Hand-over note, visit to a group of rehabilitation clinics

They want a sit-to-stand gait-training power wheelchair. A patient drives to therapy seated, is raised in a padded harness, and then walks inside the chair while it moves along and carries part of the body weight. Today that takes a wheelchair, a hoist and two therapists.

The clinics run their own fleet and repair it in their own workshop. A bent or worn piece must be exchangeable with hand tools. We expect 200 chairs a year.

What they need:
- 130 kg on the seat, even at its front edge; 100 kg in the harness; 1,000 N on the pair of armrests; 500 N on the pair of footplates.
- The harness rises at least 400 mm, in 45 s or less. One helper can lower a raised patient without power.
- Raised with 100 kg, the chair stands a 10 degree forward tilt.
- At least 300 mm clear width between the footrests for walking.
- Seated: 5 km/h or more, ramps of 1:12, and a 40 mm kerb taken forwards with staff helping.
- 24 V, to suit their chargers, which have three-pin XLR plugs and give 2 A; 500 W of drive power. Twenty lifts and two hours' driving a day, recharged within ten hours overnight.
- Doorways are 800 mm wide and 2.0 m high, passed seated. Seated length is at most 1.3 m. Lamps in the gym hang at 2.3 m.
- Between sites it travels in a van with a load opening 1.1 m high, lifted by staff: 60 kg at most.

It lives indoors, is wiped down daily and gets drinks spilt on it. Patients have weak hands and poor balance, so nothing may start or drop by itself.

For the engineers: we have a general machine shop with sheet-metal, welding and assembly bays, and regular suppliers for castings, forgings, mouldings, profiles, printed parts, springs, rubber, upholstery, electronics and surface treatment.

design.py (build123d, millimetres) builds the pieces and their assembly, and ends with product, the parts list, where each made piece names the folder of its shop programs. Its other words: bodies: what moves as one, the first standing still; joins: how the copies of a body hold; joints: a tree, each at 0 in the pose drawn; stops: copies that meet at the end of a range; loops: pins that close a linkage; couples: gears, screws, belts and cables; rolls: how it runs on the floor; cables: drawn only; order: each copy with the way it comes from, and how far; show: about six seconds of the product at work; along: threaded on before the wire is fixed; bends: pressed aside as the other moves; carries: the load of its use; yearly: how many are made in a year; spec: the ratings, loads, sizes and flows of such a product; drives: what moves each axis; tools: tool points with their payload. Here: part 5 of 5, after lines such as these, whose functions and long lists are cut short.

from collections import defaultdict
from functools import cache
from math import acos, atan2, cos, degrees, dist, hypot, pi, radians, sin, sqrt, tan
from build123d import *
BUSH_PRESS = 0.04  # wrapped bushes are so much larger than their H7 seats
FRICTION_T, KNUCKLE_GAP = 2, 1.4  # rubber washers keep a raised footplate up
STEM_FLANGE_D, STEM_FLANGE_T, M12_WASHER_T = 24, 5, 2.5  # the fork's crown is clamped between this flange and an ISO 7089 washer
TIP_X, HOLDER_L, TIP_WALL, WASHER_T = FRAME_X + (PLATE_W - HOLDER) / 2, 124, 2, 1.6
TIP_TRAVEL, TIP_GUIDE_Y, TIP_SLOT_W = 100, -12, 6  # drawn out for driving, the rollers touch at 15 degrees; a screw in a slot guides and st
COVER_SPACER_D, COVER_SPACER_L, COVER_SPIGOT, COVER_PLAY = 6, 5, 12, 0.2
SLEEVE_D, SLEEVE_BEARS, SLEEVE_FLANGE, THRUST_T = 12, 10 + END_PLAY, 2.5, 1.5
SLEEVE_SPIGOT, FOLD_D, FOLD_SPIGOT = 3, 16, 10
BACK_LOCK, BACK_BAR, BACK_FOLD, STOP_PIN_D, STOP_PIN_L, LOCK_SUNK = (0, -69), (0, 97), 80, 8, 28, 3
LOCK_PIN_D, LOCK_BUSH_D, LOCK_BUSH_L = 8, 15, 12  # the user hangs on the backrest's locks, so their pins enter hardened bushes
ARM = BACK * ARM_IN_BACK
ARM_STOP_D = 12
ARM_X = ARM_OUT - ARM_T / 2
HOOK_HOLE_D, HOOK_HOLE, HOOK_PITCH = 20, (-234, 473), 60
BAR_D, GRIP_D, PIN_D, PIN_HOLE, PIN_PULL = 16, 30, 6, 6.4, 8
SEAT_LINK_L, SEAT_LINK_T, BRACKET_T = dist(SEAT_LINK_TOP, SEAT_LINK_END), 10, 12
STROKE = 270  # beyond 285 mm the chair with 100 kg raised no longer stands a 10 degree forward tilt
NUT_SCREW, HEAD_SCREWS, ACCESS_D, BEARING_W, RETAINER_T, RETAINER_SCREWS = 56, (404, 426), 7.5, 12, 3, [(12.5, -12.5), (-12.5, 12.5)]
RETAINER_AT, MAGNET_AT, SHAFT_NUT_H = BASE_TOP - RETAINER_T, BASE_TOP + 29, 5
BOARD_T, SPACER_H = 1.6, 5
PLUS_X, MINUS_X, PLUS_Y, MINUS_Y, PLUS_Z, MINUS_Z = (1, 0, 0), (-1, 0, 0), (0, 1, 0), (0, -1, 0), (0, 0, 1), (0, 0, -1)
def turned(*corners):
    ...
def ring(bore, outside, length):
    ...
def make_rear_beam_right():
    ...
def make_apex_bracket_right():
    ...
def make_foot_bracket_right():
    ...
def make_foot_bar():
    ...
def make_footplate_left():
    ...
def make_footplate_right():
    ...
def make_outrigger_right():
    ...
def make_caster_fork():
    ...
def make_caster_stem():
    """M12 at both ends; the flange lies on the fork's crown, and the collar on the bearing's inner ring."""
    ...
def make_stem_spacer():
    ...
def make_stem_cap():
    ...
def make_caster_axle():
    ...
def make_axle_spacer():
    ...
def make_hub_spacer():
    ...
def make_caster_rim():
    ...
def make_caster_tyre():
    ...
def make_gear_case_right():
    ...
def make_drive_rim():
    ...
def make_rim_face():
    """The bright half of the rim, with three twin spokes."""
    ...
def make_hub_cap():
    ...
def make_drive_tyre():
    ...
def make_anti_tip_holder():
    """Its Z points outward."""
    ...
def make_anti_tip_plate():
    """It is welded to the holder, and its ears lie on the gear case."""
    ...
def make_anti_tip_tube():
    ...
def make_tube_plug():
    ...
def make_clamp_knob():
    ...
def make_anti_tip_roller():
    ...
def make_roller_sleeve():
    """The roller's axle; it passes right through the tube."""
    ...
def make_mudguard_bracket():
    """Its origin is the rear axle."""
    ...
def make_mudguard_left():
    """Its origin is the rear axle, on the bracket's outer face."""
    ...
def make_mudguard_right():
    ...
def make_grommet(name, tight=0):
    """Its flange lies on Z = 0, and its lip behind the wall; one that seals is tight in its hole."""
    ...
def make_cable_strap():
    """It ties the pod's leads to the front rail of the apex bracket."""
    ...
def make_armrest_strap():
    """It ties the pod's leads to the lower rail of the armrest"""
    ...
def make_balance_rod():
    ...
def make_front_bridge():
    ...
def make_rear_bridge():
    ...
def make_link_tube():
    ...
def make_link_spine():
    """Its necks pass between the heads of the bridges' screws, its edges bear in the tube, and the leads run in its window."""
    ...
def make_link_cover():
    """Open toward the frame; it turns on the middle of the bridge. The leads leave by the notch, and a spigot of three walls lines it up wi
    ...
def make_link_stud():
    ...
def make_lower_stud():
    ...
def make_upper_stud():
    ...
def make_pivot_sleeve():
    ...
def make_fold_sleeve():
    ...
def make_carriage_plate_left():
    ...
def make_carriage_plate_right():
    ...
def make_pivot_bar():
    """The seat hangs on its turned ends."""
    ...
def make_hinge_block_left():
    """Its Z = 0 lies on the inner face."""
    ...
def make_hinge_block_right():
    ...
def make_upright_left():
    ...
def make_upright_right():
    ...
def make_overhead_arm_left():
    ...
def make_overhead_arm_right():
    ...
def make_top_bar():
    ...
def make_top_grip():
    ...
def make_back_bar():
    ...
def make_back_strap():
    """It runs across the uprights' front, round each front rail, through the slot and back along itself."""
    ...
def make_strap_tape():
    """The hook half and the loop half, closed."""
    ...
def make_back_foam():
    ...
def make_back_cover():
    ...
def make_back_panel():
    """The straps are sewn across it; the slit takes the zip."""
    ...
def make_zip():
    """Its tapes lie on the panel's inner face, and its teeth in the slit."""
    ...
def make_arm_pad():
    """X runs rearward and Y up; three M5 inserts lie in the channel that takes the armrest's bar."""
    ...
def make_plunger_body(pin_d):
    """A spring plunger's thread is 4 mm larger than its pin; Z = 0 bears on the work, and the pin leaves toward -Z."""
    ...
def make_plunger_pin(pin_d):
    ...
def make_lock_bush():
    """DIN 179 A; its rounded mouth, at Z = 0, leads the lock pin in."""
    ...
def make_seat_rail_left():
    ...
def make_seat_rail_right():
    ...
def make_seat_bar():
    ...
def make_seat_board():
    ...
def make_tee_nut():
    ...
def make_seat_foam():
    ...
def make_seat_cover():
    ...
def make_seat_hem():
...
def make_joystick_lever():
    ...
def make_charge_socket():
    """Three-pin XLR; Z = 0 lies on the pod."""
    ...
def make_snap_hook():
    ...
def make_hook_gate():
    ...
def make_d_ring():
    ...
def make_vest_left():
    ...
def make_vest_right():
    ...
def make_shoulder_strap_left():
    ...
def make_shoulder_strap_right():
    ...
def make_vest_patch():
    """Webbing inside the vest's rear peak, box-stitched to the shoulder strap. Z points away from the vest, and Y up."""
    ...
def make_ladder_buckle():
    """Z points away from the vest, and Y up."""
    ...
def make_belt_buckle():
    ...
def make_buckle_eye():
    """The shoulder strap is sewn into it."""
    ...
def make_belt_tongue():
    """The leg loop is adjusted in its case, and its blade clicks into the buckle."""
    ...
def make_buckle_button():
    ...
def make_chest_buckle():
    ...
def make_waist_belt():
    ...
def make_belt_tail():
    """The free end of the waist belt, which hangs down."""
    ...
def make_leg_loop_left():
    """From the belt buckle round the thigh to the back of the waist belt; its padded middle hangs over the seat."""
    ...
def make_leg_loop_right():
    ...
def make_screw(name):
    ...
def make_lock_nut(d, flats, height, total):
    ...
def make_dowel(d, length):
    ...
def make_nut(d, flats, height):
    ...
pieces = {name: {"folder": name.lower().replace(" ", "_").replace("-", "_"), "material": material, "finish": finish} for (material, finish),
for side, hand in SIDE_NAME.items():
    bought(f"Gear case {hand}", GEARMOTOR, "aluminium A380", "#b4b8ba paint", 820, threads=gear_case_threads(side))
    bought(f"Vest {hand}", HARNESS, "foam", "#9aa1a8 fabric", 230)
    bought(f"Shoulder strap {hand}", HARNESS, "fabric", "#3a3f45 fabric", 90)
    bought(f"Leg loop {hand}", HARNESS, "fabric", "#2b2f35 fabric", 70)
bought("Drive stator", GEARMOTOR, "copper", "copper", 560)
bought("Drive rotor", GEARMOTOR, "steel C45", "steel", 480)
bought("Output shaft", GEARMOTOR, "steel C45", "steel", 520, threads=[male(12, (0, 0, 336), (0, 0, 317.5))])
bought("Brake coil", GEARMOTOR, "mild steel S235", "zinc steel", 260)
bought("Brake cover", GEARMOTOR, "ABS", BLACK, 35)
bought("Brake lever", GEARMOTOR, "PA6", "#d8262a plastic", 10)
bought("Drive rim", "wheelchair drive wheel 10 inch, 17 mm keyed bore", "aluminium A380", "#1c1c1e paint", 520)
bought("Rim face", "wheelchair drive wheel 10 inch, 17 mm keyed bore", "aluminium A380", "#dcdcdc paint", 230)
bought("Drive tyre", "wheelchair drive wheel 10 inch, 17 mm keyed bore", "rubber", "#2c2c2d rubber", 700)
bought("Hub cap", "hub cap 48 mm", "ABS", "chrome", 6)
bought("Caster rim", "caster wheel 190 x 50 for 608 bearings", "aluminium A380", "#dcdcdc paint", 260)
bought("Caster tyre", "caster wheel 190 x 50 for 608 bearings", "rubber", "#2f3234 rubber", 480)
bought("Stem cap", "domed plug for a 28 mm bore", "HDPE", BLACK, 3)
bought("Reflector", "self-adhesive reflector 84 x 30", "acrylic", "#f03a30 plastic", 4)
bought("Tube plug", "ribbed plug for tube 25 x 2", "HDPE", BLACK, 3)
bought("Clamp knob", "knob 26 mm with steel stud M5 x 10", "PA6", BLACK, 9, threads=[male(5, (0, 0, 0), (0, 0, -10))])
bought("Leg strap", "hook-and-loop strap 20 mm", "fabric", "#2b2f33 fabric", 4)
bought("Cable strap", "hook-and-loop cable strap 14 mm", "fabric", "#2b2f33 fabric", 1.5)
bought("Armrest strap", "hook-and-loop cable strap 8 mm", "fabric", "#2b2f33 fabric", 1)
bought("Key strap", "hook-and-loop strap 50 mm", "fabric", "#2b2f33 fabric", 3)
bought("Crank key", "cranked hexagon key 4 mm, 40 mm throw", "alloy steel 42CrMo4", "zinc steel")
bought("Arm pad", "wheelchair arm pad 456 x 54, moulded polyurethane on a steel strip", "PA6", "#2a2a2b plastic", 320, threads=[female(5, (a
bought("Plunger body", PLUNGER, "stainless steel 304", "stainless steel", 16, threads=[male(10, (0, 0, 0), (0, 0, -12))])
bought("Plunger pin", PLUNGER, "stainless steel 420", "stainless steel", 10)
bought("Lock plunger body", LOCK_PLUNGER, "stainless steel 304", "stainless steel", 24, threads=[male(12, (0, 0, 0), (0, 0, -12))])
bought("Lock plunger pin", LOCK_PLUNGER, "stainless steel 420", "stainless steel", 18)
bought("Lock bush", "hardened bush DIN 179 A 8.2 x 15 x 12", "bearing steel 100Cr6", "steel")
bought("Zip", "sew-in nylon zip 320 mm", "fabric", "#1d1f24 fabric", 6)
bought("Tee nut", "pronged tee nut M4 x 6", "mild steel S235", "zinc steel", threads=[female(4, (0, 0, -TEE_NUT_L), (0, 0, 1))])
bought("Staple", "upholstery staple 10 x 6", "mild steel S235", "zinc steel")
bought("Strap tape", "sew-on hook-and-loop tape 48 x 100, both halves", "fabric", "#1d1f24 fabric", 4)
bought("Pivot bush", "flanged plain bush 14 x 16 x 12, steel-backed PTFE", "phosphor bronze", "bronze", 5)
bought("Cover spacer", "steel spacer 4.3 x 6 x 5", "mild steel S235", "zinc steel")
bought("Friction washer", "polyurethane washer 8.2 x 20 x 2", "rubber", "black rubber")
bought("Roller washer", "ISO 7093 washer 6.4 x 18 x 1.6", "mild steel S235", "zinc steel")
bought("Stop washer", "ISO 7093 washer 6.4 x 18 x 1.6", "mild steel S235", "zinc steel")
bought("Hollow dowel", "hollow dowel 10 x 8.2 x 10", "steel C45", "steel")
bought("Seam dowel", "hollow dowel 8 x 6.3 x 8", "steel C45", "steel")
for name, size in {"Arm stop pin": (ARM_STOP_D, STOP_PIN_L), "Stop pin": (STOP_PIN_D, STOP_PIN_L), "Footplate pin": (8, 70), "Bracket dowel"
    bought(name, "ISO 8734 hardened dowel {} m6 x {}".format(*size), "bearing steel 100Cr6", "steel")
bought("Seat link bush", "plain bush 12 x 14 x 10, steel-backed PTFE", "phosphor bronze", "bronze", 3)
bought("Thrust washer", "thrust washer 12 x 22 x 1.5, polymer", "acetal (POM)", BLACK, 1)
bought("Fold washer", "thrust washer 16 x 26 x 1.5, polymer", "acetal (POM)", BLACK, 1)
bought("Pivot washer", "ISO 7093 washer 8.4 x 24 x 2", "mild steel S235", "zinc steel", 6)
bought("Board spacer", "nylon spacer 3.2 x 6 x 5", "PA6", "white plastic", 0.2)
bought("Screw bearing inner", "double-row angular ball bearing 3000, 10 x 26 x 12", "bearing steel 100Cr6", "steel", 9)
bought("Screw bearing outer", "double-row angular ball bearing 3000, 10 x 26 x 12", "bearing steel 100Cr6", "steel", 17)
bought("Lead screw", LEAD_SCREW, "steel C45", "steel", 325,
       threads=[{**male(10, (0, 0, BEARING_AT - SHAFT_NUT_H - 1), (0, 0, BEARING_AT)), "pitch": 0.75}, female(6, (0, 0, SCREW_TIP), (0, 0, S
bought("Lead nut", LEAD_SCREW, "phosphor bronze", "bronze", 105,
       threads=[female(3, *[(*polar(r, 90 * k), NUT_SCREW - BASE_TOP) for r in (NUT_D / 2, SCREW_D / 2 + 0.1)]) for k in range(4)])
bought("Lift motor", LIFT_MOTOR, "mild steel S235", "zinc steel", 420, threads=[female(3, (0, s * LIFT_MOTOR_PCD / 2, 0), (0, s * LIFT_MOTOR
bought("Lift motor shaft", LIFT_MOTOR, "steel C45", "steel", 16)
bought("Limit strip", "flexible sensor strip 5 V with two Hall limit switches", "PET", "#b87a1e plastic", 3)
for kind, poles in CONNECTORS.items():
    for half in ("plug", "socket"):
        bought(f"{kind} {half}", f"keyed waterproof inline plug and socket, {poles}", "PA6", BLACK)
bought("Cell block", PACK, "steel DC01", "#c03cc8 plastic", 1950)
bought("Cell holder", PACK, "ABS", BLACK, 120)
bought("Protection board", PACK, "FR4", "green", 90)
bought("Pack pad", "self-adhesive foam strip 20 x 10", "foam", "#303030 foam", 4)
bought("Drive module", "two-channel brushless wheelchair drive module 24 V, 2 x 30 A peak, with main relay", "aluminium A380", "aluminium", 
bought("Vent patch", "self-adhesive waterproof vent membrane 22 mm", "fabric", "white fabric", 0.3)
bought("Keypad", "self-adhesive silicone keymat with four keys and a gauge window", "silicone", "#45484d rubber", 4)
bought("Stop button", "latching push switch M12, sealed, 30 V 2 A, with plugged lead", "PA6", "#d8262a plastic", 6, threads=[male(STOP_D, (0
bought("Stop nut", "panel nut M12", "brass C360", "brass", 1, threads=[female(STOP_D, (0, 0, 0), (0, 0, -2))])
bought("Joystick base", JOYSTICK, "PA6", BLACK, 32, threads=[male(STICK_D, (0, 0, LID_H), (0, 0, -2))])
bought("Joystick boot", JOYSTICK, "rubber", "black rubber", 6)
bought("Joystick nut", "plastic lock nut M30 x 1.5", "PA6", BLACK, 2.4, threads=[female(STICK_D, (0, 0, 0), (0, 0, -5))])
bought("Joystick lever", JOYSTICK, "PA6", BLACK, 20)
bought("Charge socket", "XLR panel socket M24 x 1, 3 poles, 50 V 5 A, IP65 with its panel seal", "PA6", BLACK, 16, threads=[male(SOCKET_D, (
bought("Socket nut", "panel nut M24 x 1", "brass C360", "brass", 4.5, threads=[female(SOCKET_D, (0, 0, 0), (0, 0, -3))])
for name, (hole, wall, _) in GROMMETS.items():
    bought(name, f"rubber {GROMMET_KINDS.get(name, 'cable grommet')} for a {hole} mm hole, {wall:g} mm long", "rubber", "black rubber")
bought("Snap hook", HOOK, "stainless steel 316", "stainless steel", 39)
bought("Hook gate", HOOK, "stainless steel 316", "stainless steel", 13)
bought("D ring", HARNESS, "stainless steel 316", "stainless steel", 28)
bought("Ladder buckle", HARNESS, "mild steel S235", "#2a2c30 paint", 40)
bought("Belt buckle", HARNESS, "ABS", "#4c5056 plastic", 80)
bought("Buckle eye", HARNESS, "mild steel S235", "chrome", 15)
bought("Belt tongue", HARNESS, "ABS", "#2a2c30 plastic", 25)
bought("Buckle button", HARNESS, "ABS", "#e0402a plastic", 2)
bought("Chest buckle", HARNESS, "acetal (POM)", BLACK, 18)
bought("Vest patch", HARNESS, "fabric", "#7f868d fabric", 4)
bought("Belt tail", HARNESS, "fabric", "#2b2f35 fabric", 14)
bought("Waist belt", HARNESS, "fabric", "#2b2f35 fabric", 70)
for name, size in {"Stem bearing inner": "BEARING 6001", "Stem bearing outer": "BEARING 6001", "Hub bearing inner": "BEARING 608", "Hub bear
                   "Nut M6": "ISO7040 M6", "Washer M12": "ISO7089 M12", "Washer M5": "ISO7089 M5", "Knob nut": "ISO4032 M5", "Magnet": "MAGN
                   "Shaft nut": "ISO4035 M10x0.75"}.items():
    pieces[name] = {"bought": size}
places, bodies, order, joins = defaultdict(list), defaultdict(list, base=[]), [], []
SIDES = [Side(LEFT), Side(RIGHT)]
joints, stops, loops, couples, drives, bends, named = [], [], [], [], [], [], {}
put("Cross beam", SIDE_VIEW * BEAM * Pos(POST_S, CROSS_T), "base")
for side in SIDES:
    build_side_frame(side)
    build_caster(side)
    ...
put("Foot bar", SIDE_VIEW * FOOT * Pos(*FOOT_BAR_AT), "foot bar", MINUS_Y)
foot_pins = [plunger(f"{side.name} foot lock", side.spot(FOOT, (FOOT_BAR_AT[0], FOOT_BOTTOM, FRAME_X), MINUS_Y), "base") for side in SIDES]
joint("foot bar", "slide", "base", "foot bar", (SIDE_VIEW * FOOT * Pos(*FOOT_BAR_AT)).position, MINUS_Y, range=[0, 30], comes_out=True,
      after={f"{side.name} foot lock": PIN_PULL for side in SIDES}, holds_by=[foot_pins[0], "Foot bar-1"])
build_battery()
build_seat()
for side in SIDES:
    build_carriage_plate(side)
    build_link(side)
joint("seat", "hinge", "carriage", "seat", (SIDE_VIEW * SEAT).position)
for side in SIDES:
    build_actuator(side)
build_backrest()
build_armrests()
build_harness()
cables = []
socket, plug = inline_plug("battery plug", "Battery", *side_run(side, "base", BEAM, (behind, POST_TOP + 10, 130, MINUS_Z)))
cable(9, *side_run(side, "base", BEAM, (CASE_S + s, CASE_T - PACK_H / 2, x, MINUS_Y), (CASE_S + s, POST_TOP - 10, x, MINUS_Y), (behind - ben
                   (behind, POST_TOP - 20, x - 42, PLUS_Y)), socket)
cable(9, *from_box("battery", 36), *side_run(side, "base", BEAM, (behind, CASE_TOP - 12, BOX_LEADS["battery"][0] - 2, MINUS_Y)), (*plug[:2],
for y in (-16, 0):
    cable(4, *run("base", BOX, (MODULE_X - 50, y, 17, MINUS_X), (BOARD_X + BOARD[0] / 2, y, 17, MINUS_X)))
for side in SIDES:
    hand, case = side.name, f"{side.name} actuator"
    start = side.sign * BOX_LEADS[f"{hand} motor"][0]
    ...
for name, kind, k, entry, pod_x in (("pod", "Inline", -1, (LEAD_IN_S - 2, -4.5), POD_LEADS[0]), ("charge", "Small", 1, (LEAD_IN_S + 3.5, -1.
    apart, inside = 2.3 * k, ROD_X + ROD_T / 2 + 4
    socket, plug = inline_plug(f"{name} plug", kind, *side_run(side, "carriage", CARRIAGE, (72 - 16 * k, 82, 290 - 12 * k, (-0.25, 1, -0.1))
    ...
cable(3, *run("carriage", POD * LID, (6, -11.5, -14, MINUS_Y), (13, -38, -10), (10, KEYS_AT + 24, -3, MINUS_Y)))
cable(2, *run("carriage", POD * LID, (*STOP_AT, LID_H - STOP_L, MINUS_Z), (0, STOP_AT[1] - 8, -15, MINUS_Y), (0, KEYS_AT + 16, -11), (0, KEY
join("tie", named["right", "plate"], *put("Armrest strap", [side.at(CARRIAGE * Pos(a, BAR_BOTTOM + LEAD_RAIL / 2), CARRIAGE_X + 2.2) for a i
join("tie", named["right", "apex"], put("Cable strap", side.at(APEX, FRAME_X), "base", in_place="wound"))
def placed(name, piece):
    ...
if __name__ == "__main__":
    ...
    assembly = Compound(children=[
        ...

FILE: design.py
        *placed("Stem bearing inner", ring(12, 17.1, 8)),  # Stem bearing inner
        *placed("Stem spacer", make_stem_spacer()),  # Stem spacer
        *placed("Caster fork", make_caster_fork()),  # Caster fork
        *placed("Caster stem", make_caster_stem()),  # Caster stem
        *placed("Nut M12", make_lock_nut(12, 18, 10.8, 14.4)),  # Nut M12
        *placed("Caster rim", make_caster_rim()),  # Caster rim
        *placed("Caster tyre", make_caster_tyre()),  # Caster tyre
        *placed("Hub bearing outer", ring(12.6, 22, 7)),  # Hub bearing outer
        *placed("Hub bearing inner", ring(8, 12.5, 7)),  # Hub bearing inner
        *placed("Hub spacer", make_hub_spacer()),  # Hub spacer
        *placed("Axle spacer", make_axle_spacer()),  # Axle spacer
        *placed("Caster axle", make_caster_axle()),  # Caster axle
        *placed("Washer M5", ring(5.3, 10, 1)),  # Washer M5
        *placed("Button screw M5x10", make_screw("ISO7380 M5x10")),  # Button screw M5x10
        *placed("Stem cap", make_stem_cap()),  # Stem cap
        *placed("Footplate left", make_footplate_left()),  # Footplate left
        *placed("Friction washer", ring(8.2, 20, FRICTION_T)),  # Friction washer
        *placed("Footplate pin", make_dowel(8, 70)),  # Footplate pin
        *placed("Anti-tip holder", make_anti_tip_holder()),  # Anti-tip holder
        *placed("Anti-tip plate", make_anti_tip_plate()),  # Anti-tip plate
        *placed("Knob nut", make_nut(5, 8, 4.7)),  # Knob nut
        *placed("Anti-tip tube", make_anti_tip_tube()),  # Anti-tip tube
        *placed("Button screw M5x8", make_screw("ISO7380 M5x8")),  # Button screw M5x8
        *placed("Tube plug", make_tube_plug()),  # Tube plug
        *placed("Clamp knob", make_clamp_knob()),  # Clamp knob
        *placed("Roller sleeve", make_roller_sleeve()),  # Roller sleeve
        *placed("Anti-tip roller", make_anti_tip_roller()),  # Anti-tip roller
        *placed("Roller washer", ring(6.4, 18, WASHER_T)),  # Roller washer
        *placed("Button screw M6x50", make_screw("ISO7380 M6x50")),  # Button screw M6x50
        *placed("Nut M6", make_lock_nut(6, 10, 5.2, 7)),  # Nut M6
        *placed("Button screw M6x14", make_screw("ISO7380 M6x14")),  # Button screw M6x14
        *placed("Mudguard bracket", make_mudguard_bracket()),  # Mudguard bracket
        *placed("Mudguard left", make_mudguard_left()),  # Mudguard left
        *placed("Tapping screw 4.2x13", make_screw("TAPPING 4.2x13")),  # Tapping screw 4.2x13
        *placed("Drive rim", make_drive_rim()),  # Drive rim
        *placed("Rim face", make_rim_face()),  # Rim face
        *placed("Drive tyre", make_drive_tyre()),  # Drive tyre
        *placed("Washer M12", ring(13, 24, M12_WASHER_T)),  # Washer M12
        *placed("Hub cap", make_hub_cap()),  # Hub cap
        *placed("Seat bracket left", make_seat_bracket_left()),  # Seat bracket left
        *placed("Cap screw M6x16", make_screw("ISO4762 M6x16")),  # Cap screw M6x16
        *placed("Rear beam right", make_rear_beam_right()),  # Rear beam right
        *placed("Gear case right", make_gear_case_right()),  # Gear case right
        *placed("Apex bracket right", make_apex_bracket_right()),  # Apex bracket right
        *placed("Apex grommet", make_grommet("Apex grommet")),  # Apex grommet
        *placed("Foot bracket right", make_foot_bracket_right()),  # Foot bracket right
        *placed("Outrigger right", make_outrigger_right()),  # Outrigger right
        *placed("Footplate right", make_footplate_right()),  # Footplate right
        *placed("Mudguard right", make_mudguard_right()),  # Mudguard right
        *placed("Seat bracket right", make_seat_bracket_right()),  # Seat bracket right
        *placed("Foot bar", make_foot_bar()),  # Foot bar
        *placed("Plunger body", make_plunger_body(PIN_D)),  # Plunger body
        *placed("Plunger pin", make_plunger_pin(PIN_D)),  # Plunger pin
        *placed("Battery case", make_battery_case()),  # Battery case
        *placed("Power grommet", make_power_grommet()),  # Power grommet
        *placed("Cell block", make_cell_block()),  # Cell block
        *placed("Cell holder", make_cell_holder()),  # Cell holder
        *placed("Protection board", make_protection_board()),  # Protection board
        *placed("Pack pad", make_pack_pad()),  # Pack pad
        *placed("End gasket", make_end_gasket()),  # End gasket
        *placed("Battery end", make_battery_end()),  # Battery end
        *placed("Button screw M4x12", make_screw("ISO7380 M4x12")),  # Button screw M4x12
        *placed("Cap screw M5x35", make_screw("ISO4762 M5x35")),  # Cap screw M5x35
        *placed("Controller base", make_controller_base()),  # Controller base
        *placed("Countersunk screw M4x12", make_screw("ISO10642 M4x12")),  # Countersunk screw M4x12
        *placed("Drive module", make_drive_module()),  # Drive module
        *placed("Cap screw M4x8", make_screw("ISO4762 M4x8")),  # Cap screw M4x8
        *placed("Board spacer", ring(3.2, 6, SPACER_H)),  # Board spacer
        *placed("Control board", make_control_board()),  # Control board
        *placed("Button screw M3x10", make_screw("ISO7380 M3x10")),  # Button screw M3x10
        *placed("Cover gasket", make_cover_gasket()),  # Cover gasket
        *placed("Lead seal", make_lead_seal()),  # Lead seal
        *placed("Controller cover", make_controller_cover()),  # Controller cover
        *placed("Vent patch", make_vent_patch()),  # Vent patch
        *placed("Cap screw M4x10", make_screw("ISO4762 M4x10")),  # Cap screw M4x10
        *placed("Pivot bar", make_pivot_bar()),  # Pivot bar
        *placed("Seat rail left", make_seat_rail_left()),  # Seat rail left
        *placed("Seat bar", make_seat_bar()),  # Seat bar
        *placed("Countersunk screw M6x25", make_screw("ISO10642 M6x25")),  # Countersunk screw M6x25
        *placed("Seat rail right", make_seat_rail_right()),  # Seat rail right
        *placed("Seat hem", make_seat_hem()),  # Seat hem
        *placed("Seat lining", make_seat_lining()),  # Seat lining
        *placed("Seat board", make_seat_board()),  # Seat board
        *placed("Tee nut", make_tee_nut()),  # Tee nut
        *placed("Button screw M4x22", make_screw("ISO7380 M4x22")),  # Button screw M4x22
        *placed("Seat foam", make_seat_foam()),  # Seat foam
        *placed("Seat cover", make_seat_cover()),  # Seat cover
        *placed("Staple", make_staple()),  # Staple
        *placed("Seat standoff", make_seat_standoff()),  # Seat standoff
        *placed("Thrust washer", ring(SLEEVE_D + 0.2, 21, THRUST_T)),  # Thrust washer
        *placed("Seat link", make_seat_link()),  # Seat link
        *placed("Seat link bush", ring(SLEEVE_D, 14 + BUSH_PRESS, SEAT_LINK_T)),  # Seat link bush
        *placed("Pivot sleeve", make_pivot_sleeve()),  # Pivot sleeve
        *placed("Countersunk screw M6x45", make_screw("ISO10642 M6x45")),  # Countersunk screw M6x45
        *placed("Carriage plate left", make_carriage_plate_left()),  # Carriage plate left
        *placed("Hinge block left", make_hinge_block_left()),  # Hinge block left
        *placed("Countersunk screw M8x35", make_screw("ISO10642 M8x35")),  # Countersunk screw M8x35
        *placed("Stop pin", make_dowel(STOP_PIN_D, STOP_PIN_L)),  # Stop pin
        *placed("Lock bush", make_lock_bush()),  # Lock bush
        *placed("Link stud", make_link_stud()),  # Link stud
        *placed("Link tube", make_link_tube()),  # Link tube
        *placed("Balance rod", make_balance_rod()),  # Balance rod
        *placed("Front bridge", make_front_bridge()),  # Front bridge
        *placed("Button screw M8x40", make_screw("ISO7380 M8x40")),  # Button screw M8x40
        *placed("Link cover", make_link_cover()),  # Link cover
        *placed("Cover spacer", ring(4.3, COVER_SPACER_D, COVER_SPACER_L)),  # Cover spacer
        *placed("Link spine", make_link_spine()),  # Link spine
        *placed("Rear bridge", make_rear_bridge()),  # Rear bridge
        *placed("Carriage plate right", make_carriage_plate_right()),  # Carriage plate right
        *placed("Hinge block right", make_hinge_block_right()),  # Hinge block right
        *placed("Actuator base", make_actuator_base()),  # Actuator base
        *placed("Lead screw", make_lead_screw()),  # Lead screw
        *placed("Lead nut", make_lead_nut()),  # Lead nut
        *placed("Bearing retainer", make_bearing_retainer()),  # Bearing retainer
        *placed("Screw bearing outer", ring(17.1, 26, BEARING_W)),  # Screw bearing outer
        *placed("Screw bearing inner", ring(10, 17, BEARING_W)),  # Screw bearing inner
        *placed("Shaft nut", make_nut(10, 16, SHAFT_NUT_H)),  # Shaft nut
        *placed("Stop washer", ring(6.4, 18, WASHER_T)),  # Stop washer
        *placed("Button screw M6x12", make_screw("ISO7380 M6x12")),  # Button screw M6x12
        *placed("Countersunk screw M3x8", make_screw("ISO10642 M3x8")),  # Countersunk screw M3x8
        *placed("Piston", make_piston()),  # Piston
        *placed("Magnet", turned((0, 0), (3, 0), (3, 3), (0, 3))),  # Magnet
        *placed("Inner tube", make_inner_tube()),  # Inner tube
        *placed("Actuator head", make_actuator_head()),  # Actuator head
        *placed("Tube collar", make_tube_collar()),  # Tube collar
        *placed("Outer tube", make_outer_tube()),  # Outer tube
        *placed("Limit strip", make_limit_strip()),  # Limit strip
        *placed("Countersunk screw M3x6", make_screw("ISO10642 M3x6")),  # Countersunk screw M3x6
        *placed("Button screw M4x10", make_screw("ISO7380 M4x10")),  # Button screw M4x10
        *placed("Lift motor", make_lift_motor()),  # Lift motor
        *placed("Lift motor shaft", make_lift_motor_shaft()),  # Lift motor shaft
        *placed("Countersunk screw M3x10", make_screw("ISO10642 M3x10")),  # Countersunk screw M3x10
        *placed("Lift gear", make_lift_gear()),  # Lift gear
        *placed("Set screw M4x5", make_screw("ISO4026 M4x5")),  # Set screw M4x5
        *placed("Housing inner left", make_housing_inner_left()),  # Housing inner left

        *placed("Housing grommet", make_grommet("Housing grommet")),  # Housing grommet
        *placed("Housing outer left", make_housing_outer_left()),  # Housing outer left
        *placed("Tapping screw 2.9x22", make_screw("TAPPING 2.9x22")),  # Tapping screw 2.9x22
        *placed("Crank plug", make_grommet("Crank plug")),  # Crank plug
        *placed("Lower stud", make_lower_stud()),  # Lower stud
        *placed("Upper stud", make_upper_stud()),  # Upper stud
        *placed("Pivot washer", ring(8.4, 24, 2)),  # Pivot washer
        *placed("Cap screw M8x80", make_screw("ISO4762 M8x80")),  # Cap screw M8x80
        *placed("Button screw M8x90", make_screw("ISO7380 M8x90")),  # Button screw M8x90
        *placed("Housing inner right", make_housing_inner_right()),  # Housing inner right
        *placed("Housing outer right", make_housing_outer_right()),  # Housing outer right
        *placed("Top bar", make_top_bar()),  # Top bar
        *placed("Top grip", make_top_grip()),  # Top grip
        *placed("Overhead arm left", make_overhead_arm_left()),  # Overhead arm left
        *placed("Fold washer", ring(FOLD_D + 0.2, 26, THRUST_T)),  # Fold washer
        *placed("Upright left", make_upright_left()),  # Upright left
        *placed("Arm stop pin", make_dowel(ARM_STOP_D, STOP_PIN_L)),  # Arm stop pin
        *placed("Fold sleeve", make_fold_sleeve()),  # Fold sleeve
        *placed("Countersunk screw M6x40", make_screw("ISO10642 M6x40")),  # Countersunk screw M6x40
        *placed("Back bar", make_back_bar()),  # Back bar
        *placed("Overhead arm right", make_overhead_arm_right()),  # Overhead arm right
        *placed("Upright right", make_upright_right()),  # Upright right
        *placed("Crank key", make_crank_key()),  # Crank key
        *placed("Key strap", make_key_strap()),  # Key strap
        *placed("Back strap", make_back_strap()),  # Back strap
        *placed("Strap tape", make_strap_tape()),  # Strap tape
        *placed("Back panel", make_back_panel()),  # Back panel
        *placed("Zip", make_zip()),  # Zip
        *placed("Back foam", make_back_foam()),  # Back foam
        *placed("Back cover", make_back_cover()),  # Back cover
        *placed("Countersunk screw M6x35", make_screw("ISO10642 M6x35")),  # Countersunk screw M6x35
        *placed("Lock plunger body", make_plunger_body(LOCK_PIN_D)),  # Lock plunger body
        *placed("Lock plunger pin", make_plunger_pin(LOCK_PIN_D)),  # Lock plunger pin
        *placed("Arm pad", make_arm_pad()),  # Arm pad
        *placed("Cap screw M5x65", make_screw("ISO4762 M5x65")),  # Cap screw M5x65
        *placed("Button screw M5x35", make_screw("ISO7380 M5x35")),  # Button screw M5x35
        *placed("Pod bracket", make_pod_bracket()),  # Pod bracket
        *placed("Pod body", make_pod_body()),  # Pod body
        *placed("Tapping screw 4.2x22", make_screw("TAPPING 4.2x22")),  # Tapping screw 4.2x22
        *placed("Charge socket", make_charge_socket()),  # Charge socket
        *placed("Socket nut", make_socket_nut()),  # Socket nut
        *placed("Pod grommet", make_grommet("Pod grommet", tight=0.4)),  # Pod grommet
        *placed("Lead clamp", make_lead_clamp()),  # Lead clamp
        *placed("Pod gasket", make_pod_gasket()),  # Pod gasket
        *placed("Pod lid", make_pod_lid()),  # Pod lid
        *placed("Joystick base", make_joystick_base()),  # Joystick base
        *placed("Joystick boot", make_joystick_boot()),  # Joystick boot
        *placed("Joystick lever", make_joystick_lever()),  # Joystick lever
        *placed("Joystick nut", make_joystick_nut()),  # Joystick nut
        *placed("Stop button", make_stop_button()),  # Stop button
        *placed("Stop nut", make_stop_nut()),  # Stop nut
        *placed("Key board", make_key_board()),  # Key board
        *placed("Tapping screw 2.9x13", make_screw("TAPPING 2.9x13")),  # Tapping screw 2.9x13
        *placed("Tapping screw 2.9x8", make_screw("TAPPING 2.9x8")),  # Tapping screw 2.9x8
        *placed("Keypad", make_keypad()),  # Keypad
        *placed("Button screw M5x45", make_screw("ISO7380 M5x45")),  # Button screw M5x45
        *placed("Snap hook", make_snap_hook()),  # Snap hook
        *placed("D ring", make_d_ring()),  # D ring
        *placed("Hook gate", make_hook_gate()),  # Hook gate
        *placed("Belt tail", make_belt_tail()),  # Belt tail
        *placed("Vest patch", make_vest_patch()),  # Vest patch
        *placed("Vest left", make_vest_left()),  # Vest left
        *placed("Shoulder strap left", make_shoulder_strap_left()),  # Shoulder strap left
        *placed("Leg loop left", make_leg_loop_left()),  # Leg loop left
        *placed("Vest right", make_vest_right()),  # Vest right
        *placed("Shoulder strap right", make_shoulder_strap_right()),  # Shoulder strap right
        *placed("Leg loop right", make_leg_loop_right()),  # Leg loop right
        *placed("Waist belt", make_waist_belt()),  # Waist belt
        *placed("Ladder buckle", make_ladder_buckle()),  # Ladder buckle
        *placed("Chest buckle", make_chest_buckle()),  # Chest buckle
        *placed("Belt buckle", make_belt_buckle()),  # Belt buckle
        *placed("Buckle eye", make_buckle_eye()),  # Buckle eye
        *placed("Belt tongue", make_belt_tongue()),  # Belt tongue
        *placed("Buckle button", make_buckle_button()),  # Buckle button
        *placed("Battery socket", make_socket("Battery")),  # Battery socket
        *placed("Battery plug", make_plug("Battery")),  # Battery plug
        *placed("Motor socket", make_socket("Motor")),  # Motor socket
        *placed("Motor plug", make_plug("Motor")),  # Motor plug
        *placed("Inline socket", make_socket("Inline")),  # Inline socket
        *placed("Inline plug", make_plug("Inline")),  # Inline plug
        *placed("Small socket", make_socket("Small")),  # Small socket
        *placed("Small plug", make_plug("Small")),  # Small plug
        *placed("Armrest strap", make_armrest_strap()),  # Armrest strap
        *placed("Cable strap", make_cable_strap()),  # Cable strap
    ])

product = {
    "name": "Sit-to-stand gait-training power wheelchair",
    "yearly": 200,
    "pieces": pieces,
    "bodies": dict(bodies),
    "joins": joins,
    "joints": joints,
    "stops": stops,
    "loops": loops,
    "couples": couples,
    "drives": drives,
    "bends": bends,
    "tools": [{"on": named[side.name, "arm"], "at": side.point(ARM, HOOK_HOLE, ARM_X), "payload_kg": 50} for side in SIDES],
    "rolls": {"along": list(MINUS_Y), "wheels": [[f"{side.name} {wheel}", named[side.name, tyre]] for side in SIDES for wheel, tyre in (("wheel", "tyre"), ("caster wheel", "caster tyre"))]},
    "cables": cables,
    "order": order,
    "carries": [{"on": [named["seat"]], "newtons": 1300}, {"on": [named[side.name, "arm"] for side in SIDES], "newtons": 1000},
                *[{"on": [named[side.name, part] for side in SIDES], "newtons": newtons} for part, newtons in (("pad", 1000), ("footplate", 500))]],
    "spec": {"size": [1050, 690, None], "grams": 47000, "volts": 24, "watts": 500},
    "show": [{"move": {"left anti-tip knob": 360, "right anti-tip knob": 360, "left footplate": 95, "right footplate": 95}, "seconds": 0.6},
             {"move": {"left anti-tip": TIP_TRAVEL, "right anti-tip": TIP_TRAVEL, "left caster": 180, "right caster": -180}, "seconds": 0.8},
             {"move": {"left anti-tip knob": 0, "right anti-tip knob": 0}, "seconds": 0.3},
             {"move": {"left lift": STROKE, "right lift": STROKE}, "seconds": 2.2},
             {"move": {"roll": 600}, "seconds": 1.6},
             {"move": {"left lift": 0, "right lift": 0}, "seconds": 1.8}],
}
